**Kick-off: left-hand boat reel for vertical jigging**

Our dealers sell jigging rods to boat anglers who hold the rod in the right hand and wind with the left. We have no reel for them. We need a revolving-spool fishing reel that sits on top of the rod. The angler frees the spool, lets the lure sink under the thumb, then winds fast.

Targets:
- Retrieve at least 90 cm of line per handle turn with a full spool.
- Hold 500 m of 0.28 mm line, which must not slip behind the spool.
- Let a fish take line at a pull that the angler can set while fighting it, up to at least 90 N with a full spool. The setting must stay put.
- The handle must not run back more than 20° at any pull up to that limit.
- Winding against 20 N of line pull should take no more than 55 N at the knob.
- One finger frees and re-engages the spool, with no more than 15 N on a slack line.
- The spool's end play adjusts by hand from nothing to 0.3 mm.
- Mass without line: 420 g at most.
- The right hand closes round the side away from the handle. That side may be 65 mm across at most, and reach 35 mm from the rod's centre line.

It must fit rod seats on tubes of 18 to 22 mm. Their hoods take a foot 60 to 64 mm long and up to 16 mm wide, with tips 1 to 1.5 mm thick.

It works in salt spray, is rinsed after each trip and is serviced once a year.

Plan for 10,000 a year. This is a middle-priced reel: cost counts, but not ahead of feel. We turn, mill and assemble in house. Regular suppliers do forging, extrusion, plastics, sheet metal, casting, gear cutting, heat treatment, springs, plating and painting, and we buy standard parts from stock.

**Design reasoning**

**What a 90 N fish asks of the works**

1. **Size for 108 N, a fifth over the target.** With line filled to 47 mm diameter, the spool sees 108 N × 23.5 mm = 2.54 N m. The gears see torque only, so this holds however much line is out.

2. **Ratio 7:1.** A turn brings in π × 47 × 7 = 1,034 mm. At 6:1 it would be 886 mm, under the target. The drive shaft must then hold 2.54 × 7 = 17.8 N m.

3. **A 48 mm spool, 34.6 mm between the rims.** 500 m of 0.28 mm line, packed square, needs 0.28² × 500,000 = 39 cm³. The spool has 47 cm³ up to 47 mm. One filled to 40 mm would bring in only 88 cm at 7:1. The far cup round it is about 58 mm across.

**Where the drag goes**

4. **On the drive shaft, set by a star behind the handle.** The alternative is a drag disc on the spool. One face of 15 mm mean radius at a friction of 0.2 would need 2,540 / (0.2 × 15) = 847 N, all of it thrust through the small spool bearings. On the drive shaft the squeeze closes between the star's nut and a collar, and loads no bearing.

5. **Six slipping faces.** Three friction washers are eared to the gear and three steel washers keyed to the shaft. A backing washer behind the gear makes the sixth face. 0.2 × 1,070 N × (5 × 14.6 + 10.1) mm = 17.8 N m. With one friction washer and the backing washer the squeeze would be about 3,600 N, too much to set by hand.

6. **Four disc springs in series** give the star 1.2 mm of travel from nothing to full drag. On a 0.5 mm thread that is 2.4 turns. A sprung click plate in 20 shallow flutes holds the setting, in steps of about 2 N of line. The threads are left-hand, so the star tightens the way the crank winds.

**Fast gears in a small case**

7. **70 and 10 teeth, module 0.6, centres 24 mm, gear 9 mm wide.** Module 0.7 would move the centres to 28 mm and add 7 mm to the gear's diameter, on a reel with no mass to spare. The price is a tooth force of 2.54 N m / 3 mm = 847 N. I estimate 540 MPa at the pinion's root and 1,900 MPa on its flank, which can do for short runs only. How many the teeth last must be worked out; if too few, the gears must be wider. Both gears are hardened 420 stainless. Spur teeth are simple to cut, but noisier than helical ones.

**Freeing the spool with one finger**

8. **Slide the pinion, not the gear.** Taking the main gear out of mesh would move it 9 mm, with the drag stack. Instead the hollow pinion drives a 2 mm cross pin in the spool shaft through a slot in its end. The lever turns 65° and moves a ramp slide 6.4 mm. The ramps lift a yoke, and the yoke draws the pinion 2.3 mm off the pin. It clears the pin by 0.6 mm, or 0.2 mm with the yoke's play and 0.3 mm of end play, and the teeth stay in mesh.

9. **A toggle spring holds the lever at either end.** When the lever goes back, two coil springs push the pinion home as soon as slot and pin line up.

**Stopping the handle**

10. **A roller clutch, backed by a pawl.** The clutch stops the crank at once, but its 5.3 N m is only 5.3 / 7 / 0.0235 = 32 N of line. The next size, 18 mm outside, would leave 0.8 mm of wall in the cover's 19.6 mm boss. Beyond 32 N the clutch may slip, and a pawl on a 24-tooth ratchet takes the whole load within one 15° tooth.

**Keeping shafts in line and line on the spool**

11. **A one-piece frame.** Two plates on pillars would put the far bearing and the gear side's register in different pieces. The cast frame holds both. Lips over the spool's rims leave a radial gap of 0.15 mm, less than the line's thickness.

12. **An inner bridge** carries the near spool bearing, the drive shaft's bearing, the pinion's head bush and the pawl. Its edge centres the gear side in the frame.

13. **A tension cap** presses the spool shaft's end through a rubber pad and a bronze washer. A turn moves it 0.5 mm, and an O-ring keeps the setting.

**Handle and foot**

14. **A 4 mm aluminium arm with two mounting holes:** 68 mm of crank for a short, quick stroke, or 79.5 mm for hard winding. The reel is supplied on the 79.5 mm hole, as the other takes too much force at the knob. A 45 mm foam ball turns on two plastic bushes.

15. **An aluminium foot,** 62 mm long and arched to 11 mm radius, is screwed under the frame. In steel it would weigh 3.4 cm³ × 5.3 g/cm³ = 18 g more. At full drag the line pulls hardest off the bare arbor, with 2,540 / 6.5 = 391 N, 41 mm above the rod, and the rear hood holds the foot down with about 391 × 41 / 50 = 320 N. The foot's section modulus at the screws, 19.5 mm from the tip, is about 38 mm³, so it bends at 320 × 19.5 / 38 = 164 MPa. 6061-T6 yields at about 240 MPa.

**Making 10,000 a year**

- Frame, cover, bridge, lever, star: die-cast A380 aluminium, painted. They need draft and even walls, and stock where seats are bored.
- Spool, tension cap, knob core and knob cap: turned 6061, anodised.
- Shafts, gears, clutch sleeve: turned 420, cut, hardened, ground at their fits. They need grinding stock and tool run-out.
- Bushes on the metal shafts: turned bronze, most with lead-ins for pressing.
- Ratchet, slide, click plate, retainer, steel washers: stamped stainless.
- Arm: stamped and cranked. Its slots are milled afterwards, as bending would distort them.
- Pawl: metal-injection-moulded. Foot: extruded 6061, cut to length, milled and anodised.
- Friction and backing washers: laser-cut phenolic laminate.
- Yoke, badge, knob bushes: injection-moulded.
- Bought: two 685 bearings and one 688, HF1012 clutch, disc springs, O-ring, pins, clip, washers, M2.5 and M3 screws.

**Assembly**

1. Screw the foot to the frame; fit the thrust washer and far bearing.
2. Press the shaft into the spool, add the near bearing and cross pin, and put the spool in. Lay in the trim ring.
3. Fit head bush, yoke posts, pawl spring, pawl and its post to the bridge.
4. Add the drive shaft with its bearing and retainer, then ratchet, slide, pinion with yoke, and yoke springs.
5. Stack backing washer, gear, drag washers and sleeve.
6. Fit bushes, clutch, toggle spring, eccentric and lever to the cover. Lower it on, screw it to the bridge, then screw the gear side to the frame.
7. Fit O-ring, thrust washer, pad and tension cap.
8. Add disc springs, click plate, star, spring washer and handle washer, then the handle, on its 79.5 mm hole, with its knob, nut and lock plate.

**Check against the brief**

- Retrieve: met, 103 cm.
- Line: met, 47 cm³ for 39 needed. The gap at the rims is 0.15 mm.
- Drag: 108 N by calculation at a friction of 0.2, but not shown until the friction is tested, also wet and hot. Below 0.17 the washers' material must change. The star's turning force and the click's hold are to be tested.
- Handle run-back: met, 15° plus about 2° of play.
- Knob force: not shown on the 79.5 mm hole, as the losses are a guess and must be measured. It is 20 × 23.5 × 7 / 79.5 = 41 N before losses and about 52 N with them; above 55 N the arm must grow. On the 68 mm hole it is 48 N before losses and about 60 N with them, over the limit. The price is a longer stroke.
- Lever: 5 to 9 N estimated, to be tested. It stiffens with load on the line.
- End play: met; 0.3 mm is 0.6 of a turn.
- Mass: missed, about 450 g estimated. Before release the die-castings must lose 30 g between them. Their strength at full drag must then be worked out, and so must the foot's under the handle's twist. The model still has the heavier die-castings.
- Right-hand side: met, about 58 mm across and 29.5 mm out.
- Foot: met, 62 mm long, at most 14 mm wide under the hoods, tips 1.2 mm. Its screw ears, 24 mm across, lie between the hoods.
- Salt: to be tested. The case has close joints, grease and a drain, but is not watertight.
- Service: with the handle and star off, four screws free the gear side and three more open it. Whether grease and drag washers last a year is to be tested.
- Price: not costed; due before release.

Weak spots still open: the clutch is over its rating above 32 N of line, and its maker must say whether it survives slipping. Its sleeve is 420 at 55 HRC, where a roller race should have 58, so its steel must change. The flats under the keyed washers and the arm are highly pressed at full drag. The washers' wear must be worked out. Winding at full drag puts about 17,800 / (3.7 × 3.1²) = 500 MPa on the arm's, before the nut's clamp helps. That is twice the yield of 6061-T6, so the arm needs a steel hub, and the die-castings must lose its few extra grams too.

design.py (build123d, millimetres) builds the pieces and their assembly, and ends with product, the parts list, where each made piece names the folder of its shop programs. Its other words: bodies: what moves as one, the first standing still; joins: how the copies of a body hold; joints: a tree, each at 0 in the pose drawn; stops: copies that meet at the end of a range; loops: pins that close a linkage; couples: gears, screws, belts and cables; followers: pushed along until they touch; springs: their two ends; order: each copy with the way it comes from, and how far; show: about six seconds of the product at work; stands: false if it is held, hung or bolted down; mounted: what a wall, door or bench holds; along: threaded on before the wire is fixed; bends: pressed aside as the other moves; carries: the load of its use; yearly: how many are made in a year; spec: the ratings, loads, sizes and flows of such a product. Part 1 of 2:

FILE: design.py
"""Left-hand star-drag jigging reel, 7.0:1, with a free-spool lever."""
from functools import cache
from math import acos, asin, atan2, copysign, cos, degrees, dist, hypot, pi, radians, sin, tan

from build123d import *

# Pieces are built with Z along the spool's axis, Z0 at the middle of the spool, +X aft and +Y up.
# The works are laid out on the line of the gear centres (u, v), which is turned by DROP.

MODULE, GEAR_TEETH, PINION_TEETH, SHIFT, BACKLASH = 0.6, 70, 10, 0.4, 0.05
GEAR_TIP_R, PINION_TIP_R = MODULE * (GEAR_TEETH / 2 + 1 - SHIFT), 3.75  # the pinion is turned under size, for a broad land on its tips
CENTRES = MODULE * (GEAR_TEETH + PINION_TEETH) / 2
DROP, DRAFT, AXIS_HEIGHT, KNURL_DEPTH = 45, 1.5, 47, 0.25
PLAY, SLIP, PRESS, KNURL_PRESS, LIGHT_PRESS = 0.05, 0.02, 0.03, 0.02, 0.01  # on the diameter, of running, sliding and press fits

CRANK_ANGLE, STAR_ANGLE, LEVER_ANGLE, SLOT_ANGLE = 58, 25, 90, 36

# Frame
FAR, FAR_FLOOR, SEAM, RING_R, BORE_D, BORE_END = -29.5, -27.5, 24.5, 33, 48.3, -19.5
BARREL = [(FAR, -1.8, 28.3), (21.5, -0.6, 30.4)]  # z, height of centre, radius
WINDOW_W, BAR_TOP, BAR_UNDER, SILL, SILL_START = 36, -2.5, -12.5, -23.3, 9
LIP_R, LIP_SPAN = 25.7, 33  # two lips cover the spool's rims, so that line can't drop behind them
PAD_W, PAD_END, FOOT_SEAT = 32, -12, -29
FLANGE_BACK, FLANGE_FLOOR = 17.2, 19
FAR_BEARING, FAR_THRUST, THRUST_SEAT_D = -26, -27.3, 8.2
TRIM_T, TRIM_R, TRIM_ARC = 2, 30.3, 266
CASE_SCREW_R, CASE_SCREW_ANGLES, CASE_SCREW_SEAT, CASE_TAP_DEPTH = 27.5, (54, 119, -54, -119), 33, 7.5
FOOT_SCREW_PITCH, FOOT_SCREW_SEAT, SPOTFACE_D = (23, 18), -26, 6.2

# Gear cover
WALL, RIM_TOP, LOW_FACE, CROWN = 1.8, 33, 35.5, 38.3
BOX_R, HUMP_R, BOX_SIDE, BOX_FACE, BOX_BEVEL = 24.3, 12.3, 41.3, 48.5, 4.7
BOX_SIDES = (105, 180, 231, 285, 345)  # directions in which the five flats of the gearbox face
BOSS = [(13.7, BOX_FACE - 1), (13.5, 50.5), (12.5, 51), (10.2, 54), (9.8, 58.3)]
CAP_SEAT, BUSH_START, BUSH_D, BUSH_BORE = 48, 44, 9, 5
CLUTCH_D, CLUTCH_BORE, CLUTCH_L, CLUTCH_START = 14, 10, 12, 43.9  # HF1012 roller clutch, with a plain bush beyond it for the radial load
BOSS_TOP = BOSS[-1][1]

# Bridge
DECK, BRIDGE_T, LOBE_R, LOBE_FLAT, REGISTER_ARC = 25, 2, 20.5, 20, 244  # over this arc its milled edge centres the gear side in the frame's bore
BEARING_D, BEARING_BORE, BEARING_W = 11, 5, 5  # the spool's 685 ball bearings
DRIVE_BEARING_D, DRIVE_BEARING_BORE, BEARING_LIP_D = 16, 8, 13.6  # the drive shaft's 688, as wide
NEAR_BEARING, DRIVE_BEARING, RIB_START, RIB_W = 14.5, 21.3, 20, 6
HEAD_BUSH_D, HEAD_BUSH_BORE, HEAD_BUSH_RECESS_D, HEAD_BUSH_START, HEAD_BUSH_LAND, HEAD_BUSH_END = 11.5, 8, 9.2, 20.2, 22.8, 26.8
BRIDGE_SCREWS, BRIDGE_TAP_DEPTH = [(-6, 20.3), (-6, -20.3), (11, -16.8)], 7
RETAINER_T, RETAINER_R, RETAINER_PITCH = 1, 10, 22.5
RETAINER_SEAT = DRIVE_BEARING + BEARING_W
POST_D, POST_L, POST_PITCH, POST_START, POST_HOLE = 2, 18, 16.4, 24, 4.5
POST_PILOT_D, POST_PILOT_END = 1.85, 23  # the posts are caught between two blind holes

# Foot, for a reel seat of 18 to 22 mm
FOOT_L, FOOT_WAIST, FOOT_W, FOOT_TIP_W, FOOT_T, FOOT_TIP_T, ROD_R, FOOT_PLATE = 62, 24, 14, 12, 5.5, 1.2, 11, (29, 24, 3.2)

SPOOL_R, SPOOL_HALF, RIM_T, ARBOR_R, CONE_FOOT, DISH_R, DISH_FLOOR, KNURL_HALF = 24, 18.7, 1.4, 6.5, 11, 8.5, 13.2, 6.5
RING_RADII, RING_W, ARBOR_FILLET, ARBOR_KNURLS = (18.5, 22.6), 0.5, 4, 40
SHAFT_D, SHAFT_NOSE_D = 6, 2.8
SHAFT_FAR_SHOULDER, SHAFT_STEP, SHAFT_TIP = -20.5, 23.2, 53.6
CROSS_PIN_Z, CROSS_PIN_D, CROSS_PIN_L = 21, 2, 8
THRUST_D, THRUST_T, PAD_T = 8, 0.5, 0.8

# Free-spool clutch
PINION_START, PINION_HEAD, PINION_NECK, PINION_TOOTH_END, PINION_END = 20.3, 27, 32.2, 41.4, 50
PINION_HEAD_D, PINION_NECK_D, PINION_NOSE_D, PINION_BORE, PINION_SOCKET, PINION_SLOT = 7.94, 4.94, 4.94, 3, (5.3, 3.5), (2.2, 2.3)
YOKE_REST, YOKE_T, YOKE_HALF, YOKE_EDGE_R, LIFT = 28.5, 2.4, 14.5, 0.8, 2.3
SPRING_SEAT, SPRING_D, SPRING_WIRE, SPRING_FREE = 38, 3.6, 0.35, 10.4  # the pair presses with 4 N, and with 7 N when lifted
SLIDE_T, SLIDE_HALF, SLIDE_TAIL = 0.8, 13.8, 25.5
SLIDE_THROAT = [(7.6, 10.7), (9.4, 9), (9.4, 5.8), (12.8, 2.4)]  # passes the posts and the pinion's head bush
RAMP = [(0, -0.5), (2.7, 0.75), (4.4, LIFT), (9.3, LIFT)]  # u and lift: gentle while the pin bears in the slot, then steep, and level from dead centre on
PEGS, PEG_D = [(13.5, -7), (13.5, 7)], 3
PIVOT, SWING, THROW, THROW_PIN_D, THROW_PIN_L = (17, 7), 65, 6, 3, 0.9
DISC_START, DISC_T, DISC_D, SHANK_D, SHANK_FLATS, SHANK_END, SHANK_TAP_DEPTH = 26, 2, 17.5, 7, 5, 40.6, 5.5
TOGGLE_R, TOGGLE_ANGLE, DEAD_CENTRE, TOGGLE_SPAN, TOGGLE_LEVEL, TOGGLE_SEAT, TOGGLE_HOLE, EYE_D = 7.2, -75, 37, 18.5, 29, 30.4, 3.3, 1.6
COIL_WIRE, COIL_R, COIL_LEG, COIL_PINS, COIL_PITCH, COIL_BEND, COIL_PRELOAD = 1.5, 4.5, 9, (4.3, -6.7), 1.6, 1.8, 15  # holds the lever on either stop with 100 N mm
STROKE, THROW_ANGLE = 2 * THROW * sin(radians(SWING / 2)), SWING / 2 - 90

# Lever
LEVER_START, LEVER_T, LEVER_L, LEVER_HUB_R, LEVER_W, FINGER_L, FINGER_DROP = 38.2, 6, 26.5, 6.2, (8, 6.4), 7, 7
LEVER_FLOOR, BADGE_D, BADGE_T, BADGE_SEAT_D = 3.7, 10.5, 2, 8

# Tension cap
CAP_D, CAP_L, CAP_GAP, CAP_THREAD, CAP_PITCH, CAP_MOUTH_D, CAP_KNURLS = 17.5, 7.1, 0.4, 12, 0.5, 12.2, 55
CAP_BORE, CAP_FLOOR = (2, 5.4), SHAFT_TIP + THRUST_T + PAD_T - CAP_SEAT - CAP_GAP  # ends of the mouth and the thread
CAP_LEAD, CAP_LEAD_ANGLE = 0.7, 20  # the mouth's lead-in for the O-ring
BUSH_GROOVE, BUSH_GROOVE_D, BUSH_GROOVE_W = 48.8, 10.6, 1.5  # for a 10 x 1 O-ring
BUSH_END, BUSH_RECESS = CAP_SEAT + CAP_FLOOR, 1.5  # the recess in its end holds the thrust washer and the pad

# Drive shaft and drag: six faces slip
DRIVE_D, DRIVE_PITCH, DRIVE_FLATS, JOURNAL_D, THREAD_START = 8, 0.5, 6, 7.94, 61  # left-hand threads: the star tightens the way the crank winds
DRIVE_START, NECK_D, COLLAR_D, COLLAR_START, COLLAR_END, COLLAR_FLATS = 19.35, 10, 15, 27.6, 30.9, 10.4
CLIP_D, CLIP_T, CLIP_GROOVE_D, CLIP_GROOVE_W = 12, 0.7, 6, 0.75  # DIN 6799 E-clip 6
HANDLE_FLATS, HANDLE_SHOULDER = 5, 71.9
STUD_D, STUD_PITCH, STUD_RELIEF, STUD_START, DRIVE_END = 5, 0.5, (4.3, 0.9), 76.4, 82
RATCHET_START, RATCHET_T, FRICTION_T, KEYED_T, GEAR_W, GEAR_FLOOR, GEAR_CHAMFER = 29, 2, 1.2, 1.4, 9, 2, 0.5
GEAR_BUSH_D, GEAR_BUSH_BORE, GEAR_BUSH_FLANGE_D, GEAR_BUSH_PROUD = 12, 10, 14, 0.8
POCKET_D, WASHER_D, FRICTION_BORE, BACKING_D, NOTCH_D, NOTCH_R, NOTCHES = 34, 33.4, 25, 26, 6, 15.4, 6
GEAR_START = RATCHET_START + RATCHET_T + FRICTION_T
GEAR_SEAT_D, GEAR_SEAT_END = GEAR_BUSH_BORE - PLAY, GEAR_START + GEAR_FLOOR + GEAR_BUSH_PROUD
STACK = [GEAR_START + GEAR_FLOOR + k * (FRICTION_T + KEYED_T) for k in range(3)]
SLEEVE_START, SLEEVE_END, SLEEVE_FLANGE = STACK[-1] + FRICTION_T + KEYED_T, 59.3, (17.5, 1.2)
DISC_SPRING, DISC_SPRING_H, DISC_SPRINGS = (16, 8.2, 0.9), 1.1, 4  # DIN 2093 A 16, 1.25 high when free; at 0.95 they press with 1070 N, for 108 N of line

# Anti-reverse: the roller clutch stops the crank at once; if a hard run makes it slip, the pawl takes the whole load within one tooth
RATCHET_R, RATCHET_ROOT, RATCHET_TEETH, RATCHET_LAND, RATCHET_PHASE = 15, 13.4, 24, 2.5, 6.5
PAWL_RADIUS, PAWL_ANGLE, PAWL_LEAD, PAWL_HUB_R, PAWL_BACK = 19, -52, 26, 3.6, 45  # it stands where its thrust relieves the bearing of the gear's
PAWL_POST_D, PAWL_BORE, PAWL_POST_HEAD, PAWL_PLAY, PAWL_END_PLAY = 4, 4.8, (6, 0.5), 0.15, 0.1
PAWL_WIRE, PAWL_COIL_R, PAWL_LEG, PAWL_PINS, PAWL_PITCH, PAWL_BEND, PAWL_PRELOAD = 0.5, 4.2, 2.5, (-2.5, 2.7), 0.6, 0.6, 30
PAWL_SPRING_LEVEL, PAWL_ANCHOR_ANGLE, PAWL_ANCHOR_HOLE = 26.9, 145, (1, 2.5)

# Star
STAR_START, STAR_TOP, STAR_HUB_R, STAR_ARMS, STAR_ROOT_W, STAR_TIP_W = 59.7, 70.3, 9.8, 5, 10.5, 4.2
STAR_FACE = [(0, STAR_TOP), (11, STAR_TOP), (20, 69), (34, 64.3)]
STAR_BACK, STAR_BLEND = [(0, 66.5), (14, 66.5), (25, 62), (34, 61.5)], 12
SKIRT_R, CLICKS, FLUTE_R, FLUTE_DEPTH, STAR_RECESS = 8.2, 20, 3, 0.15, 70  # shallow flutes, which the nose climbs either way
CLICK_T, CLICK_HUB_R, CLICK_ARM_R, CLICK_ARM_W, CLICK_ARC, CLICK_NOSE_R, CLICK_PRELOAD, CLICK_ROOT_R = 0.8, 5.4, 7.2, 1.2, 100, 0.9, 0.2, 0.5
STAR_NUT_D, STAR_NUT_L, STAR_NUT_FLANGE = 11, 5.4, (12.6, 0.6)
CLICK_START = SLEEVE_END + DISC_SPRINGS * DISC_SPRING_H
STAR_FLOOR = CLICK_START + CLICK_T + STAR_NUT_FLANGE[1]

# Handle
ARM_START, ARM_T, ARM_L, ARM_SECOND, ARM_TAIL_R, ARM_TIP_R = 72.7, 4, 68, 11.5, 9.5, 6.3
JOG_START, JOG, JOG_ANGLE, JOG_R = 37, 5.5, 30, 10  # bends of 2.5 thicknesses, for hard plate
ARM_SLOTS = [(22.2, 13.5, 5), (54.2, 10.5, 4.5)]  # middle, length, width
LOCK_T, LOCK_R, LOCK_SCREW = 2, 9, (-5.75, -7)
NUT_FLATS, NUT_HEX, NUT_L, NUT_TAP_DEPTH = 10, 3, 7.5, 6.1
NUT_CROWN = [(5.9, NUT_HEX), (4.4, NUT_L - 0.3), (4, NUT_L)]
ARM_FACE = ARM_START + ARM_T
KNOB_START = ARM_FACE - JOG

# Knob, measured from the arm's face
CORE_D, CORE_GRIP_D, CORE_GAP, CORE_FLARE, BALL_START, BALL_END, BALL_R = 12.6, 14.5, 0.5, 17, 22, 55, 22.6
BALL_WIDEST = 42
KNOB_CAP_D, KNOB_CAP_T, KNOB_HOLES, KNOB_HOLE_D, KNOB_HOLE_R, COIN_SLOT = 30.5, 2, 10, 3.5, 11.7, (15, 1.5, 1.2)
KNOB_THREAD, KNOB_PITCH, KNOB_THREAD_L, KNOB_RELIEF, KNOB_HOLLOW_D = 12, 1, 14, 2, 8.5
SPINDLE_D, SPINDLE_L, SPINDLE_COLLAR, SPINDLE_TAIL_D, RIVET_HEAD = 7, 34, (10, 1.5), 5, (7.5, 1.2)
SPINDLE_TAP_DEPTH = 7
KNOB_BUSH_D, KNOB_BUSH_L, KNOB_BUSH_FLANGE, KNOB_RECESS_D = 9.5, 6, (10.7, 1), 11
GATE_FLAT = 4.9  # from the axis: a flat on the bush's flange keeps the gate's stub off the core
BUSH_SEATS = (SPINDLE_COLLAR[1] + KNOB_BUSH_FLANGE[1] + 0.1, SPINDLE_L - KNOB_BUSH_FLANGE[1] - 0.1)


def polar(r, angle, centre=(0, 0)):
    return centre[0] + r * cos(radians(angle)), centre[1] + r * sin(radians(angle))


def case(u, v):
    """A point of the works, in the frame's and the cover's coordinates."""
    return polar(hypot(u, v), degrees(atan2(v, u)) + DROP)


DRIVE = (-CENTRES, 0)
CASE_SCREWS = [polar(CASE_SCREW_R, a + DROP) for a in CASE_SCREW_ANGLES]
FOOT_SCREWS = [(i * FOOT_SCREW_PITCH[0] / 2, k * FOOT_SCREW_PITCH[1] / 2) for i in (-1, 1) for k in (-1, 1)]
POSTS = [(0, k * POST_PITCH / 2) for k in (-1, 1)]
RETAINER_SCREWS = [(-CENTRES, k * RETAINER_PITCH / 2) for k in (-1, 1)]
THROW_PIN = polar(THROW, THROW_ANGLE, PIVOT)
TOGGLE_EYE = polar(TOGGLE_R, TOGGLE_ANGLE, PIVOT)
TOGGLE_ANCHOR = polar(TOGGLE_SPAN, TOGGLE_ANGLE - DEAD_CENTRE, PIVOT)
COIL_REACH, COIL_LEAD = hypot(COIL_R, COIL_LEG), degrees(atan2(COIL_LEG, COIL_R))
COIL_SPREAD = 2 * degrees(asin(dist(TOGGLE_EYE, TOGGLE_ANCHOR) / 2 / COIL_REACH))
COIL_TURN = 3 * 360 - 2 * COIL_LEAD - COIL_SPREAD
PAWL_PIVOT = polar(PAWL_RADIUS, PAWL_ANGLE, DRIVE)
PAWL_REACH, PAWL_LEG_LEAD = hypot(PAWL_COIL_R, PAWL_LEG), degrees(atan2(PAWL_LEG, PAWL_COIL_R))
PAWL_ANCHOR = polar(PAWL_REACH, PAWL_ANGLE + PAWL_ANCHOR_ANGLE, PAWL_PIVOT)
PAWL_PIN_ANGLE = PAWL_BACK + degrees(acos((PAWL_HUB_R + PAWL_WIRE / 2) / PAWL_REACH))
PAWL_TURN = 2 * 360 - 2 * PAWL_LEG_LEAD + PAWL_ANCHOR_ANGLE - PAWL_PIN_ANGLE


def level(z):
    return Plane.XY.offset(z)


def section(points, radius=0, rounded=()):
    """Half the section of a round piece, (r, z), with the corners of the given numbers rounded."""
    with BuildSketch(Plane.XZ) as half:
        Polygon(*points, align=None)
        if rounded:
            fillet([half.vertices().sort_by_distance(points[k])[0] for k in rounded], radius)
    return half.sketch


def solid(outline, bore=0):
    """Closes a turned outline along the axis or along a bore."""
    return [(bore / 2, outline[0][1]), *outline, (bore / 2, outline[-1][1])]


def circles(places, d, z=0):
    with BuildSketch(level(z)) as spots, Locations(*places):
        Circle(d / 2)
    return spots.sketch


def keyway(d, flats, z=0):
    """A round with two flats."""
    with BuildSketch(level(z)) as key:
        Circle(d / 2)
        Rectangle(d + 1, flats, mode=Mode.INTERSECT)
    return key.sketch


def tapped(places, d, pitch, z, depth):
    """Blind threads from a level, up or down by their depth, with the tap drill's hole beyond."""
    with BuildPart() as holes:
        extrude(circles(places, d, z), depth)
        extrude(circles(places, d - pitch, z), depth + copysign(1.6 * pitch, depth))
    return holes.part


def ring(outer, bore, thickness):
    with BuildPart() as part:
        with BuildSketch():
            Circle(outer / 2)
            Circle(bore / 2, mode=Mode.SUBTRACT)
        extrude(amount=thickness)
    return part.part


def knurl(r, count, start, end):
    """The grooves of a straight knurl."""
    with BuildSketch(level(start)) as grooves, PolarLocations(r, count):
        RegularPolygon(KNURL_DEPTH, 4)
    return extrude(grooves.sketch, end - start, mode=Mode.PRIVATE)


def torsion_spring(wire, radius, leg, pins, pitch, turn, bend):
    """A right-hand coil whose legs end in pins, up or down by their lengths."""
    rise = pitch * turn / 360
    start, end = Vector(radius, -leg, 0), Vector(radius, leg, rise).rotate(Axis.Z, turn)
    with BuildPart() as spring:
        with BuildLine() as path:
            FilletPolyline(start + (0, 0, pins[0]), start, (radius, 0, 0), radius=bend)
            coil = Helix(pitch, rise, radius)
            FilletPolyline(coil @ 1, end, end + (0, 0, pins[1]), radius=bend)
        sweep(circles([(start.X, start.Y)], wire, pins[0]), path.wire(), transition=Transition.TRANSFORMED)
    return spring.part


def gear_outline(teeth, shift, tip, z=0):
    """Involute teeth of 20 degrees, one of them on +X."""
    pitch, alpha = MODULE * teeth / 2, radians(20)
    base, root = pitch * cos(alpha), pitch - MODULE * (1.25 - shift)
    involute = lambda r: tan(a := acos(min(base / r, 1))) - a
    half = lambda r: degrees((MODULE * (pi / 2 + 2 * shift * tan(alpha)) - BACKLASH) / (2 * pitch) + involute(pitch) - involute(r))
    radii = [root + (tip - root) * k / 4 for k in range(5)]
    with BuildLine() as tooth:
        Spline(*[polar(r, -half(r)) for r in radii])
        RadiusArc(polar(tip, -half(tip)), polar(tip, half(tip)), -tip)
        Spline(*[polar(r, half(r)) for r in radii[::-1]])
        RadiusArc(polar(root, half(root)), polar(root, 360 / teeth - half(root)), -root)
    return level(z) * Face(Wire([edge.rotate(Axis.Z, 360 * k / teeth) for k in range(teeth) for edge in tooth.edges()]))


def gearbox_outline(z, inset=0):
    """Five flats round the main gear, closed by an arc round the pinion."""
    r, sides = BOX_R - inset, [*BOX_SIDES, BOX_SIDES[0] + 360]
    corners = [polar(r / cos(radians(b - a) / 2), (a + b) / 2, case(*DRIVE)) for a, b in zip(sides, sides[1:])]
    with BuildSketch(level(z)) as outline:
        Polygon(*corners, align=None)
        for corner, radius in zip(corners, (r, 2.5, 2.5, r, HUMP_R - inset)):
            fillet(outline.vertices().sort_by_distance(corner)[0], radius)
    return outline.sketch


def lean(height):
    return height * tan(radians(DRAFT))


# ---------------------------------------------------------------- frame


@cache
def frame_windows():
    """What the four slides form: the open top, the front and rear windows, and the foot's seat."""
    with BuildPart() as top:
        with BuildSketch(Plane.YZ) as side:
            half = WINDOW_W / 2
            Polygon((BAR_TOP, -half), (70, -half - lean(70)), (70, half + lean(70)), (BAR_TOP, half), align=None)
            fillet(side.vertices().group_by(Axis.X)[0], 4)
        extrude(amount=40, both=True)
    with BuildPart() as rear:
        with BuildSketch(Plane.YZ.offset(SILL_START)), Locations(((BAR_UNDER + SILL) / 2, 0)):
            RectangleRounded(BAR_UNDER - SILL, WINDOW_W - 6, 3)
        extrude(amount=65, taper=-DRAFT)
    with BuildPart() as seat:
        with BuildSketch(Plane.XZ.offset(-FOOT_SEAT)):
            RectangleRounded(PAD_W + 4, FOOT_PLATE[1] + 1, 1)
        extrude(amount=45, taper=-DRAFT)
        with BuildSketch(Plane.XZ.offset(-FOOT_SEAT)):
            RectangleRounded(FOOT_SCREW_PITCH[0] - 9, FOOT_PLATE[1] - 2, 2)  # cores out the bottom bar
        extrude(amount=-2, taper=5)
    return top.part, rear.part, rear.part.mirror(Plane.YZ), seat.part

@cache
def frame_room():
    """What the core forms: the spool's room round the far bearing's boss, the gearbox's recess and drain, and the trim ring's rebate."""
    mouth = BORE_D / 2 - 0.3
    with BuildPart() as room:
        revolve(section([(0, FAR_BEARING + 0.3), (4.9, FAR_BEARING + 0.3), (5.1, SHAFT_FAR_SHOULDER - 0.5), (7.5, SHAFT_FAR_SHOULDER - 0.5), (7.8, FAR_FLOOR),
                         (mouth - 1, FAR_FLOOR), (mouth, SEAM + 1), (0, SEAM + 1)], 1.5, (4, 5)), Axis.Z)
        loft([circles([case(*DRIVE)], d, z) for d, z in ((35, FLANGE_FLOOR), (42, DECK - BRIDGE_T - 0.5), (42.4, SEAM + 1))], ruled=True)
        with Locations(Location((*polar(BOX_R - 2, BOX_SIDES[2], case(*DRIVE)), SEAM), (0, 0, BOX_SIDES[2]))):
            Box(8, 7, 2.4)
        with Locations(Location((0, 0, SEAM - TRIM_T), (0, 0, DROP))):
            add(trim_arc(TRIM_R - 0.1, RING_R + 3, TRIM_ARC + 0.6, TRIM_T + 1))
    return room.part

def frame_lip():
    """The lip over one rim of the spool; it runs down into both bars."""
    foot, top = BAR_TOP - 1, LIP_R + 1
    with BuildPart() as lip:
        with BuildSketch():
            Circle(LIP_R)
            Rectangle(2 * LIP_R, -2 * foot)
        extrude(amount=WINDOW_W / 2 + 1)
        with BuildSketch(Plane.YZ):
            Polygon((foot, LIP_SPAN / 2), (top, LIP_SPAN / 2 + lean(top - foot)), (top, SEAM), (foot, SEAM), align=None)
        extrude(amount=top, both=True, mode=Mode.INTERSECT)
    return lip.part


@cache
def frame_casting():
    top, rear, front, seat = frame_windows()
    with BuildPart() as frame:
        loft([circles([(0, y)], 2 * r, z) for z, y, r in BARREL])
        fillet(frame.edges().group_by(Axis.Z)[0], 3.5)
        add([top, rear, front], mode=Mode.SUBTRACT)
        skin = frame.faces().sort_by(SortBy.AREA)[-1]
        chamfer([e for e in skin.edges() if e.bounding_box().min.Z > -WINDOW_W / 2 - 2 and e.bounding_box().max.Z < WINDOW_W / 2 + 2], 1.5)
        # gear-side ring, and the flange behind the gearbox
        revolve(section([(0, WINDOW_W / 2 + 1), (RING_R - 4, WINDOW_W / 2 + 1), (RING_R - 0.1, SEAM - 3), (RING_R, SEAM), (0, SEAM)]), Axis.Z)
        loft([gearbox_outline(FLANGE_BACK, 5), gearbox_outline(SEAM - 3, 0.15), gearbox_outline(SEAM)], ruled=True)
        # pad for the foot
        with BuildSketch(level(SEAM - TRIM_T - 0.2)), Locations((0, SILL)):
            RectangleRounded(PAD_W, 2 * (SILL - FOOT_SEAT) + 1.6, 3)
            Rectangle(PAD_W + 2, 20, align=(Align.CENTER, Align.MIN), mode=Mode.SUBTRACT)
        extrude(amount=PAD_END - SEAM + TRIM_T, taper=0.7)
        add([top, rear, front, seat], mode=Mode.SUBTRACT)
        add([frame_lip(), frame_lip().mirror(Plane.XY)])
        add(frame_room(), mode=Mode.SUBTRACT)
    return frame.part


def make_frame():
    with BuildPart() as frame:
        add(frame_casting())
        extrude(circles([(0, 0)], BORE_D, SEAM), BORE_END - SEAM, mode=Mode.SUBTRACT)
        extrude(circles([(0, 0)], BEARING_D - LIGHT_PRESS, FAR_BEARING), BEARING_W + 1, mode=Mode.SUBTRACT)
        extrude(circles([(0, 0)], THRUST_SEAT_D, FAR_THRUST), 2, mode=Mode.SUBTRACT)
        add(tapped(CASE_SCREWS, 3, 0.5, SEAM, -CASE_TAP_DEPTH), mode=Mode.SUBTRACT)
        with Locations(Plane((0, FOOT_SCREW_SEAT + 5, 0), (1, 0, 0), (0, 1, 0))), Locations(*FOOT_SCREWS):
            CounterBoreHole(1.7, SPOTFACE_D / 2, 5, 10)
    return frame.part


def trim_arc(inner, outer, arc, height):
    with BuildPart() as trim:
        with BuildSketch(Plane.XZ.rotated((0, 0, -arc / 2))), Locations((inner, 0)):
            Rectangle(outer - inner, height, align=Align.MIN)
        revolve(axis=Axis.Z, revolution_arc=arc)
    return trim.part


def make_trim_ring():
    return trim_arc(TRIM_R, RING_R + 0.1, TRIM_ARC, TRIM_T)


def foot_plan():
    side = [(FOOT_L / 2, FOOT_TIP_W / 2), (FOOT_WAIST / 2, FOOT_W / 2), (-FOOT_WAIST / 2, FOOT_W / 2), (-FOOT_L / 2, FOOT_TIP_W / 2)]
    with BuildSketch() as plan:
        Polygon(*side, *[(-x, -y) for x, y in side], align=None)
        fillet([v for v in plan.vertices() if abs(v.X) > FOOT_L / 2 - 1], 2)
    return plan.sketch


def foot_body():
    length, width, thickness = FOOT_PLATE
    rod = Axis((0, 0, -FOOT_T - ROD_R), (1, 0, 0))
    with BuildPart() as foot:
        with BuildSketch(Plane.XZ):
            Polygon((-FOOT_L / 2 - 1, -FOOT_T), (FOOT_L / 2 + 1, -FOOT_T), (FOOT_L / 2 + 1, FOOT_TIP_T - FOOT_T - 0.2), (length / 2 + 1, -0.5),
                    (-length / 2 - 1, -0.5), (-FOOT_L / 2 - 1, FOOT_TIP_T - FOOT_T - 0.2), align=None)
        revolve(axis=rod)
        extrude(foot_plan(), -ROD_R, mode=Mode.INTERSECT)
        with BuildSketch():
            RectangleRounded(length, width, 3)
            with GridLocations(0, width, 1, 2):
                RectangleRounded(FOOT_SCREW_PITCH[0] - 7, width - FOOT_W - 0.4, 2, mode=Mode.SUBTRACT)  # leaves four ears
        extrude(amount=-thickness)
        with BuildSketch():
            RectangleRounded(length - 4, FOOT_W - 4, 2)  # lightening pocket
        extrude(amount=1.7 - FOOT_T, taper=3, mode=Mode.SUBTRACT)
    return foot.part


def make_foot():
    with BuildPart() as foot:
        add(foot_body())
        with Locations(*FOOT_SCREWS):
            Hole(1.5, FOOT_T)
    return foot.part


# ---------------------------------------------------------------- gear cover


def cover_shell(inset):
    """The cover's outer shape, or with an inset the room inside it."""
    start = SEAM - (inset > 0)
    with BuildPart() as shell:
        loft([gearbox_outline(start, inset), gearbox_outline(BOX_SIDE - 0.3 * inset, inset + lean(BOX_SIDE - SEAM)), gearbox_outline(BOX_FACE - inset, BOX_BEVEL + 0.6 * inset)], ruled=True)
        fillet([e for e in shell.edges() if e.bounding_box().size.Z < 0.1 and e.center().Z > RIM_TOP], 1.5)
        revolve(section([(0, start), (RING_R - inset, start), (RING_R - 0.3 - inset, RIM_TOP - 0.4 * inset), (RING_R - 3 - 0.5 * inset, LOW_FACE - inset),
                         (HUMP_R - 3, CROWN - inset), (0, CROWN - inset)], 1, (2, 3)), Axis.Z)
        if not inset:
            fillet([e for e in shell.edges(Select.NEW) if e.bounding_box().max.Z > SEAM + 1], 0.8)
    return shell.part


def cover_pockets():
    """What the cavity's pins form: the screws' recesses and the cap's seat."""
    with BuildPart() as pockets:
        extrude(circles(CASE_SCREWS, 6, CASE_SCREW_SEAT), BOX_FACE - CASE_SCREW_SEAT, taper=-1)
        extrude(circles([(0, 0)], CAP_D + 0.8, CAP_SEAT), 3, taper=-5)
    return pockets.part


@cache
def cover_room():
    """The room inside the cover, round its bosses."""
    pivot, drive, webs = [case(*PIVOT)], [case(*DRIVE)], [polar(RING_R - 2.5, a + DROP) for a in CASE_SCREW_ANGLES]
    bosses = [(CASE_SCREWS, 6.2, SEAM - 1), (webs, 6, SEAM - 1), (CASE_SCREWS, 8.2, CASE_SCREW_SEAT - 1.8), ([(0, 0)], CAP_D + 4, CAP_SEAT - WALL),
              ([case(*p) for p in BRIDGE_SCREWS], 5.4, DECK), ([case(*p) for p in POSTS], 4.6, SPRING_SEAT),
              ([case(*TOGGLE_ANCHOR)], EYE_D + 2.8, TOGGLE_SEAT), (pivot, SHANK_D + 2.6, DISC_START + DISC_T + 0.2), ([(0, 0)], BUSH_D + 4.5, BUSH_START), (drive, CLUTCH_D + 4.5, CLUTCH_START)]
    with BuildPart() as room:
        add(cover_shell(WALL))
        for places, d, z in bosses:
            extrude(circles(places, d, z), (CROWN if z < LOW_FACE else BOX_FACE) - z, taper=-DRAFT, mode=Mode.SUBTRACT)
        # cored holes
        extrude(circles(drive, CLUTCH_D - 0.4, CLUTCH_START - 1), BOSS_TOP + 1 - CLUTCH_START, taper=DRAFT)
        extrude(circles([(0, 0)], BUSH_D - 0.5, BUSH_START - 1), CAP_SEAT + 1 - BUSH_START, taper=DRAFT)
        extrude(circles(pivot, SHANK_D - 0.5, DISC_START), LEVER_START - 0.1 - DISC_START, taper=1)
        extrude(circles(CASE_SCREWS, 3.5, SEAM - 1), CASE_SCREW_SEAT + 1 - SEAM, taper=1)
    return room.part


@cache
def cover_casting():
    with BuildPart() as cover:
        add(cover_shell(0))
        with Locations(case(*DRIVE)):
            add(revolve(section(solid(BOSS)), Axis.Z, mode=Mode.PRIVATE))
        extrude(circles([case(*PIVOT)], 2 * LEVER_HUB_R - 0.6, LEVER_START - 0.1), -2, taper=-3)
        extrude(circles([(0, 0)], CAP_D - 1, CAP_SEAT), -4, taper=-5)
        add([cover_pockets(), cover_room()], mode=Mode.SUBTRACT)
    return cover.part


def make_cover():
    with BuildPart() as cover:
        add(cover_casting())
        extrude(circles([case(*DRIVE)], CLUTCH_D - PRESS, CLUTCH_START), BOSS_TOP - CLUTCH_START, mode=Mode.SUBTRACT)
        extrude(circles([(0, 0)], BUSH_D, BUSH_START), CAP_SEAT - BUSH_START, mode=Mode.SUBTRACT)
        extrude(circles([case(*PIVOT)], SHANK_D, DISC_START), LEVER_START - DISC_START, mode=Mode.SUBTRACT)
        extrude(circles([case(*p) for p in POSTS], POST_D + 0.1, SPRING_SEAT), POST_HOLE, mode=Mode.SUBTRACT)
        extrude(circles([case(*TOGGLE_ANCHOR)], EYE_D, TOGGLE_SEAT), TOGGLE_HOLE, mode=Mode.SUBTRACT)
        add(tapped([case(*p) for p in BRIDGE_SCREWS], 2.5, 0.45, DECK, BRIDGE_TAP_DEPTH), mode=Mode.SUBTRACT)
    return cover.part


# ---------------------------------------------------------------- bridge


def bridge_seat_pin():
    """The cored seat of the drive shaft's bearing."""
    return extrude(circles([DRIVE], DRIVE_BEARING_D - 0.9, DRIVE_BEARING + 0.3), BEARING_W, taper=-DRAFT, mode=Mode.PRIVATE)


def bridge_rib(z):
    """The wall round the drive shaft's bearing, its ears, and the rib that carries the pawl's post."""
    with BuildSketch(level(z)) as rib:
        with Locations(DRIVE):
            Circle(RETAINER_R)
            SlotCenterToCenter(RETAINER_PITCH, 5.6, rotation=90)
        with Locations(PAWL_PIVOT):
            Circle(PAWL_COIL_R)
        SlotCenterPoint((PAWL_PIVOT[0], PAWL_PIVOT[1] / 2), PAWL_PIVOT, RIB_W)
    return rib.sketch


def bridge_register(inner, outer):
    return Pos(0, 0, DECK - BRIDGE_T) * trim_arc(inner, outer, REGISTER_ARC, BRIDGE_T)


@cache
def bridge_casting():
    back, edge, mouth = DECK - BRIDGE_T, BORE_D / 2, BEARING_D / 2
    with BuildPart() as bridge:
        with BuildSketch(level(back)):
            Circle(edge - 0.15)
            with Locations(DRIVE):
                Circle(LOBE_R)
            with Locations((-CENTRES - LOBE_FLAT, 0)):
                Rectangle(2, 20, align=(Align.MAX, Align.CENTER), mode=Mode.SUBTRACT)
        extrude(amount=BRIDGE_T)
        add(bridge_register(edge - 1, edge + 0.3))
        for places, d, end in (([(0, 0)], BEARING_D + 3.8, NEAR_BEARING), (POSTS, 4.5, POST_PILOT_END - 1.2)):
            extrude(circles(places, d, end), back - end, taper=-DRAFT)
        for places, d, top in ((POSTS, 4.5, YOKE_REST), (PEGS, PEG_D, DECK + SLIDE_T), ([PAWL_PIVOT], 2 * PAWL_HUB_R, RATCHET_START)):
            extrude(circles(places, d, top), DECK - top, taper=-1)
        extrude(bridge_rib(back), RIB_START - back, taper=DRAFT)
        extrude(bridge_rib(DECK), RETAINER_SEAT - DECK)
        # cored holes, and the lead-in for the spool's bearing
        add(bridge_seat_pin(), mode=Mode.SUBTRACT)
        extrude(circles([DRIVE], BEARING_LIP_D, DRIVE_BEARING + 0.3), -2, mode=Mode.SUBTRACT)
        for place, d in (((0, 0), BEARING_D - 0.9), (PAWL_PIVOT, PAWL_POST_D - 1)):
            extrude(circles([place], d, back), 9, both=True, taper=-DRAFT, mode=Mode.SUBTRACT)
        extrude(circles(BRIDGE_SCREWS, 2.9, back), BRIDGE_T, mode=Mode.SUBTRACT)
        revolve(section(solid([(mouth + 0.3, NEAR_BEARING), (mouth - 0.5, NEAR_BEARING + 1.2)])), Axis.Z, mode=Mode.SUBTRACT)
    return bridge.part


def make_bridge():
    with BuildPart() as bridge:
        add(bridge_casting())
        add(bridge_register((BORE_D - PLAY) / 2, BORE_D / 2 + 1), mode=Mode.SUBTRACT)
        for places, d, end in (([(0, 0)], BEARING_D + SLIP, NEAR_BEARING), ([(0, 0)], HEAD_BUSH_D, HEAD_BUSH_START), ([DRIVE], DRIVE_BEARING_D, DRIVE_BEARING),
                               (POSTS, POST_D, POST_START), (POSTS, POST_PILOT_D, POST_PILOT_END), (RETAINER_SCREWS, 2.5, RIB_START), ([PAWL_PIVOT], PAWL_POST_D, RIB_START),
                               ([PAWL_ANCHOR], PAWL_ANCHOR_HOLE[0], RETAINER_SEAT - PAWL_ANCHOR_HOLE[1])):
            extrude(circles(places, d, RATCHET_START), end - RATCHET_START, mode=Mode.SUBTRACT)
    return bridge.part


def head_bush_outline():
    r = (HEAD_BUSH_D + PRESS) / 2
    return [(r - 0.15, HEAD_BUSH_START), (r, HEAD_BUSH_START + 0.5), (r, HEAD_BUSH_END)]


def make_head_bush():
    """Carries the pinion's head beyond its slot; slot and cross pin turn free in the recess."""
    with BuildPart() as bush:
        revolve(section(solid(head_bush_outline(), HEAD_BUSH_BORE)), Axis.Z)
        extrude(circles([(0, 0)], HEAD_BUSH_RECESS_D, HEAD_BUSH_START), HEAD_BUSH_LAND - HEAD_BUSH_START, mode=Mode.SUBTRACT)
    return bush.part


def make_retainer():
    with BuildPart() as retainer:
        with BuildSketch() as plate:
            Circle(RETAINER_R)
            SlotCenterToCenter(RETAINER_PITCH, 6, rotation=90)
            fillet([v for v in plate.vertices() if 1 < abs(v.Y) < RETAINER_R], 1.5)
            Circle(BEARING_LIP_D / 2, mode=Mode.SUBTRACT)
            with GridLocations(0, RETAINER_PITCH, 1, 2):
                Circle(1.4, mode=Mode.SUBTRACT)
        extrude(amount=RETAINER_T)
    return retainer.part


# ---------------------------------------------------------------- spool


def flange_z(r):
    """The height of a flange's inner cone at a radius."""
    return CONE_FOOT + (r - ARBOR_R) * (SPOOL_HALF - RIM_T - CONE_FOOT) / (SPOOL_R - ARBOR_R)


def make_spool():
    lip = SPOOL_HALF - RIM_T
    rings = [p for r in RING_RADII for p in ((r, flange_z(r)), (r, flange_z(r + RING_W)), (r + RING_W, flange_z(r + RING_W)))]
    with BuildPart() as spool:
        revolve(section([(SHAFT_D / 2, 0), (ARBOR_R, 0), (ARBOR_R, CONE_FOOT), *rings, (SPOOL_R, lip), (SPOOL_R, SPOOL_HALF), (SPOOL_R - 1, SPOOL_HALF),
                         (DISH_R, DISH_FLOOR), (SHAFT_D / 2, DISH_FLOOR)], ARBOR_FILLET, (2,)), Axis.Z)
        mirror(about=Plane.XY)
        add(knurl(ARBOR_R, ARBOR_KNURLS, -KNURL_HALF, KNURL_HALF), mode=Mode.SUBTRACT)
    return spool.part


def spool_shaft_outline(stock=0):
    """The stock is left on its two journals for grinding; the far one slides in its bearing. The spool's seat is knurled."""
    start, seat, body, nose = FAR_THRUST + THRUST_T, BEARING_BORE / 2 + stock, (SHAFT_D + KNURL_PRESS) / 2, SHAFT_NOSE_D / 2
    far = seat - SLIP / 2
    return [(far - 0.5, start), (far, start + 0.5), (far, SHAFT_FAR_SHOULDER), (body - 0.1, SHAFT_FAR_SHOULDER), (body - 0.1, -DISH_FLOOR - 1), (body, -DISH_FLOOR), (body, NEAR_BEARING),
            (seat, NEAR_BEARING), (seat, SHAFT_STEP), (nose, SHAFT_STEP), (nose, SHAFT_TIP - 0.4), (nose - 0.4, SHAFT_TIP)]


def make_spool_shaft():
    with BuildPart() as shaft:
        revolve(section(solid(spool_shaft_outline())), Axis.Z)
        with Locations(Location((0, 0, CROSS_PIN_Z), (0, 90, 0))):
            Cylinder(CROSS_PIN_D / 2, SHAFT_D, mode=Mode.SUBTRACT)
    return shaft.part


def make_disc(thickness):
    """A thrust washer or its rubber pad."""
    with BuildPart() as disc:
        extrude(circles([(0, 0)], THRUST_D), thickness)
    return disc.part


def pinion_bush_outline():
    """Its spigot is knurled."""
    spigot, thread, groove, land = (BUSH_D + KNURL_PRESS) / 2, CAP_THREAD / 2, BUSH_GROOVE_D / 2, BUSH_GROOVE + BUSH_GROOVE_W
    return [(spigot - 0.2, BUSH_START), (spigot, BUSH_START + 0.6), (spigot, CAP_SEAT), (thread, CAP_SEAT), (thread, BUSH_GROOVE), (groove, BUSH_GROOVE),
            (groove, land), (thread, land), (thread, BUSH_END - 0.4), (thread - 0.4, BUSH_END)]


def make_pinion_bush():
    with BuildPart() as bush:
        revolve(section(solid(pinion_bush_outline(), BUSH_BORE)), Axis.Z)
        extrude(circles([(0, 0)], THRUST_SEAT_D, BUSH_END), -BUSH_RECESS, mode=Mode.SUBTRACT)
    return bush.part


def cap_lead():
    return [(CAP_MOUTH_D / 2 + CAP_LEAD * tan(radians(CAP_LEAD_ANGLE)), 0), (CAP_MOUTH_D / 2, CAP_LEAD)]


def make_tension_cap():
    r, mouth, thread, (start, end) = CAP_D / 2, CAP_MOUTH_D / 2, CAP_THREAD / 2, CAP_BORE
    with BuildPart() as cap:
        revolve(section([*cap_lead()[::-1], (r - 0.4, 0), (r, 0.4), (r, CAP_L - 0.8), (r - 0.8, CAP_L), (0, CAP_L), (0, CAP_FLOOR),
                         (mouth, CAP_FLOOR), (mouth, end), (thread, end), (thread, start), (mouth, start)]), Axis.Z)
        add(knurl(r, CAP_KNURLS, 0, CAP_L), mode=Mode.SUBTRACT)
    return cap.part

# ---------------------------------------------------------------- free-spool clutch


def make_pinion():
    head, neck, nose, socket = PINION_HEAD_D / 2, PINION_NECK_D / 2, PINION_NOSE_D / 2, PINION_SOCKET[0] / 2
    with BuildPart() as pinion:
        extrude(gear_outline(PINION_TEETH, SHIFT, PINION_TIP_R, PINION_NECK), PINION_TOOTH_END - PINION_NECK)
        revolve(section([(0, PINION_START), (head, PINION_START), (head, PINION_HEAD), (neck, PINION_HEAD), (neck, PINION_TOOTH_END), (nose, PINION_END - 0.3), (nose - 0.3, PINION_END), (0, PINION_END)]), Axis.Z)
        extrude(circles([(0, 0)], PINION_BORE, PINION_START), PINION_END - PINION_START, mode=Mode.SUBTRACT)
        extrude(circles([(0, 0)], 2 * socket, PINION_START), PINION_SOCKET[1], mode=Mode.SUBTRACT)
        with Locations((0, 0, PINION_START)):
            Box(2 * head + 1, PINION_SLOT[0], 2 * PINION_SLOT[1], mode=Mode.SUBTRACT)
    return pinion.part


def make_yoke():
    fork = PINION_NECK_D / 2 + 0.2
    with BuildPart() as yoke:
        with BuildSketch(Plane.XZ) as arm:
            Rectangle(3, YOKE_T, align=(Align.CENTER, Align.MIN))
            fillet(arm.vertices().group_by(Axis.Y)[0], YOKE_EDGE_R)
        extrude(amount=YOKE_HALF, both=True)
        with BuildSketch():
            with Locations(*POSTS):
                Circle(2.4)
            with Locations((1.5, 0)):
                Ellipse(4, POST_PITCH / 2)
        extrude(amount=YOKE_T)
        # the saddle fills the pinion's groove
        extrude(circles([(0, 0)], 2 * fork + 4, PINION_HEAD + 0.1 - YOKE_REST), PINION_NECK - PINION_HEAD - 0.2)
        with BuildSketch():
            SlotCenterPoint((-4, 0), (0, 0), 2 * fork)
            with Locations((-2, 0)):
                Rectangle(4, 11, align=(Align.MAX, Align.CENTER))
            with Locations(*POSTS):
                Circle(POST_D / 2 + 0.1)
        extrude(amount=5, both=True, mode=Mode.SUBTRACT)
    return yoke.part


def make_yoke_spring():
    return ring(SPRING_D, SPRING_D - 2 * SPRING_WIRE, SPRING_SEAT - YOKE_REST - YOKE_T)


def ramp_outline():
    """The edge of the slide's two ramps: u, and the height over the bridge."""
    return [(u, YOKE_REST + lift - DECK) for u, lift in RAMP]


def slide_slots():
    """The slots for the bridge's pegs, whose ends stop the lever, and between them the cross slot for the eccentric's pin."""
    with BuildSketch() as slots:
        for u, v in PEGS:
            SlotCenterPoint((u + STROKE / 2, v), (u, v), PEG_D + 0.2)
        with Locations((THROW_PIN[0], (THROW_PIN[1] + PIVOT[1] - THROW) / 2)):
            SlotCenterToCenter(1.5, THROW_PIN_D + 0.15, rotation=90)
    return slots.sketch


def slide_web():
    """The edges of the slide's tail and throat, on one side of its middle."""
    heel, inner = RAMP[-1][0], SLIDE_HALF - 2 * SLIDE_T
    return [(heel, inner - 0.5), (heel + 5, inner - 0.5), (SLIDE_TAIL, inner - 2)], [(RAMP[0][0], SLIDE_THROAT[0][1]), *SLIDE_THROAT]


def make_slide():
    tip, heel = RAMP[0][0], RAMP[-1][0]
    tail, throat = slide_web()
    with BuildPart() as slide:
        with BuildSketch(Plane.YZ.offset(tip)):
            RectangleRounded(2 * SLIDE_HALF, 20, 2 * SLIDE_T, align=(Align.CENTER, Align.MIN))
            with Locations((0, SLIDE_T)):
                RectangleRounded(2 * (SLIDE_HALF - SLIDE_T), 20, SLIDE_T, align=(Align.CENTER, Align.MIN), mode=Mode.SUBTRACT)
        extrude(amount=heel - tip)
        with BuildSketch(Plane.XZ):
            Polygon((tip, 0), (heel, 0), *ramp_outline()[::-1], align=None)
        extrude(amount=SLIDE_HALF, both=True, mode=Mode.INTERSECT)
        with BuildSketch():
            Polygon(*[(u, -v) for u, v in tail], *tail[::-1], align=None)
        extrude(amount=SLIDE_T)
        with BuildSketch():
            Polygon(*[(u, -v) for u, v in throat], *throat[::-1], align=None)
            add(slide_slots())
        extrude(amount=SLIDE_T, mode=Mode.SUBTRACT)
    return slide.part


def eccentric_points():
    """The places of its pin and of the toggle spring's eye; its X lies along the lever."""
    return [polar(r, angle + DROP - LEVER_ANGLE) for r, angle in ((THROW, THROW_ANGLE), (TOGGLE_R, TOGGLE_ANGLE))]


def make_eccentric():
    with BuildPart() as eccentric:
        extrude(circles([(0, 0)], DISC_D), DISC_T)
        extrude(circles([(0, 0)], SHANK_D - PLAY), LEVER_START - DISC_START)
        extrude(keyway(SHANK_D - PLAY, SHANK_FLATS - PLAY), SHANK_END - DISC_START)
        add(tapped([(0, 0)], 2.5, 0.45, SHANK_END - DISC_START, -SHANK_TAP_DEPTH), mode=Mode.SUBTRACT)
        pin, eye = eccentric_points()
        extrude(circles([pin], THROW_PIN_D), -THROW_PIN_L)
        extrude(circles([eye], EYE_D), DISC_T, mode=Mode.SUBTRACT)
    return eccentric.part


def lever_hollows():
    """What the core forms behind the lever."""
    with BuildPart() as hollows:
        extrude(shaft_hole(SHANK_FLATS, SHANK_D), SHANK_END + 0.1 - LEVER_START)
        extrude(circles([(0, 0)], 2.8), LEVER_FLOOR)
        with BuildSketch(), Locations(((LEVER_L - FINGER_L + LEVER_HUB_R) / 2, 0)):
            SlotOverall(LEVER_L - FINGER_L - LEVER_HUB_R - 1.5, 3)
        extrude(amount=LEVER_T - 2.5, taper=5)
    return hollows.part


def make_lever():
    root, tip = LEVER_W
    with BuildPart() as lever:
        with BuildSketch() as plan:
            Circle(LEVER_HUB_R)
            Polygon((0, -root / 2), (LEVER_L, -tip / 2), (LEVER_L, tip / 2), (0, root / 2), align=None)
            fillet([v for v in plan.vertices() if 0 < v.X < LEVER_HUB_R], 6)
        extrude(amount=LEVER_T, taper=3)
        fillet(lever.faces().sort_by(Axis.Z)[-1].edges().sort_by(Axis.X)[-1], 3.5)
        fillet([e for e in lever.faces().sort_by(Axis.Z)[-1].edges() if e.center().X < LEVER_L - 5], 1.4)
        # the finger reaches in over the cover
        with BuildSketch(), Locations((LEVER_L - FINGER_L / 2, 0)):
            RectangleRounded(FINGER_L, tip, 1.4)
        extrude(amount=-FINGER_DROP, taper=2)
        fillet(lever.faces().sort_by(Axis.Z)[0].edges(), 1)
        with BuildSketch(level(LEVER_T)), Locations(((LEVER_L + LEVER_HUB_R) / 2, 0)):
            SlotOverall(LEVER_L - LEVER_HUB_R - 3, 1.2)
        extrude(amount=-0.5, mode=Mode.SUBTRACT)
        extrude(circles([(0, 0)], BADGE_SEAT_D, LEVER_FLOOR), LEVER_T - LEVER_FLOOR, mode=Mode.SUBTRACT)
        add(lever_hollows(), mode=Mode.SUBTRACT)
    return lever.part


def make_badge():
    stem = BADGE_SEAT_D / 2 - 0.05
    with BuildPart() as badge:
        revolve(section([(stem - 1.1, -1.8), (stem, -1.8), (stem, 0), (BADGE_D / 2, 0), (BADGE_D / 2 - 0.1, BADGE_T), (BADGE_D / 2 - 0.7, BADGE_T), (BADGE_D / 2 - 0.9, BADGE_T - 0.2),
                         (0, BADGE_T - 0.2), (0, 0.4), (stem - 1.2, 0.4)]), Axis.Z)
    return badge.part


def make_toggle_spring():
    """Its lower leg is anchored in the cover, and its upper one reaches down into the eccentric."""
    return torsion_spring(COIL_WIRE, COIL_R, COIL_LEG, COIL_PINS, COIL_PITCH, COIL_TURN, COIL_BEND)


# ---------------------------------------------------------------- drive and drag


def make_drive_shaft():
    stub, neck, collar, stud, (relief_d, relief_w) = DRIVE_BEARING_BORE / 2, NECK_D / 2, COLLAR_D / 2, STUD_D / 2, STUD_RELIEF
    groove, groove_start = CLIP_GROOVE_D / 2, DRIVE_BEARING - CLIP_GROOVE_W
    with BuildPart() as shaft:
        revolve(section(solid([(stub - 0.3, DRIVE_START), (stub, DRIVE_START + 0.3), (stub, groove_start), (groove, groove_start), (groove, DRIVE_BEARING), (stub, DRIVE_BEARING),
                               (stub, RETAINER_SEAT), (neck, RETAINER_SEAT), (neck, COLLAR_START), (collar, COLLAR_START), (collar, RATCHET_START)])), Axis.Z)
        extrude(keyway(COLLAR_D, COLLAR_FLATS, RATCHET_START), COLLAR_END - RATCHET_START)
        extrude(circles([(0, 0)], GEAR_SEAT_D, COLLAR_END), GEAR_SEAT_END - COLLAR_END)
        extrude(keyway(JOURNAL_D, DRIVE_FLATS, GEAR_SEAT_END), SLEEVE_END - GEAR_SEAT_END)
        extrude(keyway(DRIVE_D, DRIVE_FLATS, SLEEVE_END), HANDLE_SHOULDER - SLEEVE_END)
        extrude(keyway(DRIVE_D, HANDLE_FLATS, HANDLE_SHOULDER), STUD_START - HANDLE_SHOULDER)
        revolve(section(solid([(relief_d / 2, STUD_START), (relief_d / 2, STUD_START + relief_w), (stud, STUD_START + relief_w), (stud, DRIVE_END - 0.3), (stud - 0.3, DRIVE_END)])), Axis.Z)
    return shaft.part


def shaft_hole(flats=DRIVE_FLATS, d=DRIVE_D):
    return keyway(d + 0.1, flats + 0.1)


def make_ratchet():
    step = 360 / RATCHET_TEETH
    with BuildPart() as ratchet:
        with BuildSketch():
            Polygon(*[polar(r, RATCHET_PHASE + k * step + a) for k in range(RATCHET_TEETH) for r, a in ((RATCHET_ROOT, 0), (RATCHET_R, 0), (RATCHET_R, RATCHET_LAND))], align=None)
            add(shaft_hole(COLLAR_FLATS, COLLAR_D), mode=Mode.SUBTRACT)
        extrude(amount=RATCHET_T)
    return ratchet.part


def make_pawl():
    """Its X points away from the drive shaft."""
    shaft, heel = (-PAWL_RADIUS, 0), polar(PAWL_HUB_R, PAWL_BACK)
    belly = polar(RATCHET_R + 0.2, PAWL_LEAD - 360 / RATCHET_TEETH + RATCHET_LAND + 1, shaft)
    nose = [polar(r, PAWL_LEAD, shaft) for r in (RATCHET_R + 1, RATCHET_ROOT + 0.15)]
    with BuildPart() as pawl:
        with BuildSketch():
            Circle(PAWL_HUB_R)
            Polygon(heel, polar(6, PAWL_BACK + 90, heel), *nose, belly, (0.5 - PAWL_HUB_R, 0), align=None)
            Circle(PAWL_BORE / 2, mode=Mode.SUBTRACT)
        extrude(amount=RATCHET_T)
    return pawl.part


def pawl_post_outline(stock=0):
    """It is pressed in up to its journal, and its head keeps the pawl on."""
    shank, journal, (head_d, head_t) = (PAWL_POST_D + PRESS) / 2 + stock, (PAWL_BORE - PAWL_PLAY) / 2, PAWL_POST_HEAD
    top = RATCHET_START + RATCHET_T + PAWL_END_PLAY
    return [(PAWL_POST_D / 2 - 0.15, RIB_START), (shank, RIB_START + 0.5 + 3 * stock), (shank, RATCHET_START), (journal, RATCHET_START), (journal, top), (head_d / 2, top), (head_d / 2, top + head_t)]


def make_pawl_post():
    with BuildPart() as post:
        revolve(section(solid(pawl_post_outline())), Axis.Z)
    return post.part


def make_pawl_spring():
    """Wound left-handed round the post's boss, under the pawl: one pin stands in the bridge, the other presses on the pawl's back."""
    return torsion_spring(PAWL_WIRE, PAWL_COIL_R, PAWL_LEG, PAWL_PINS, PAWL_PITCH, PAWL_TURN, PAWL_BEND).mirror(Plane.XZ)


def make_backing_washer():
    return ring(BACKING_D, GEAR_BUSH_FLANGE_D + 0.3, FRICTION_T)


def notched(d, notch, z=0):
    with BuildSketch(level(z)) as outline:
        Circle(d / 2)
        with PolarLocations(NOTCH_R, NOTCHES):
            Circle(notch / 2)
    return outline.sketch
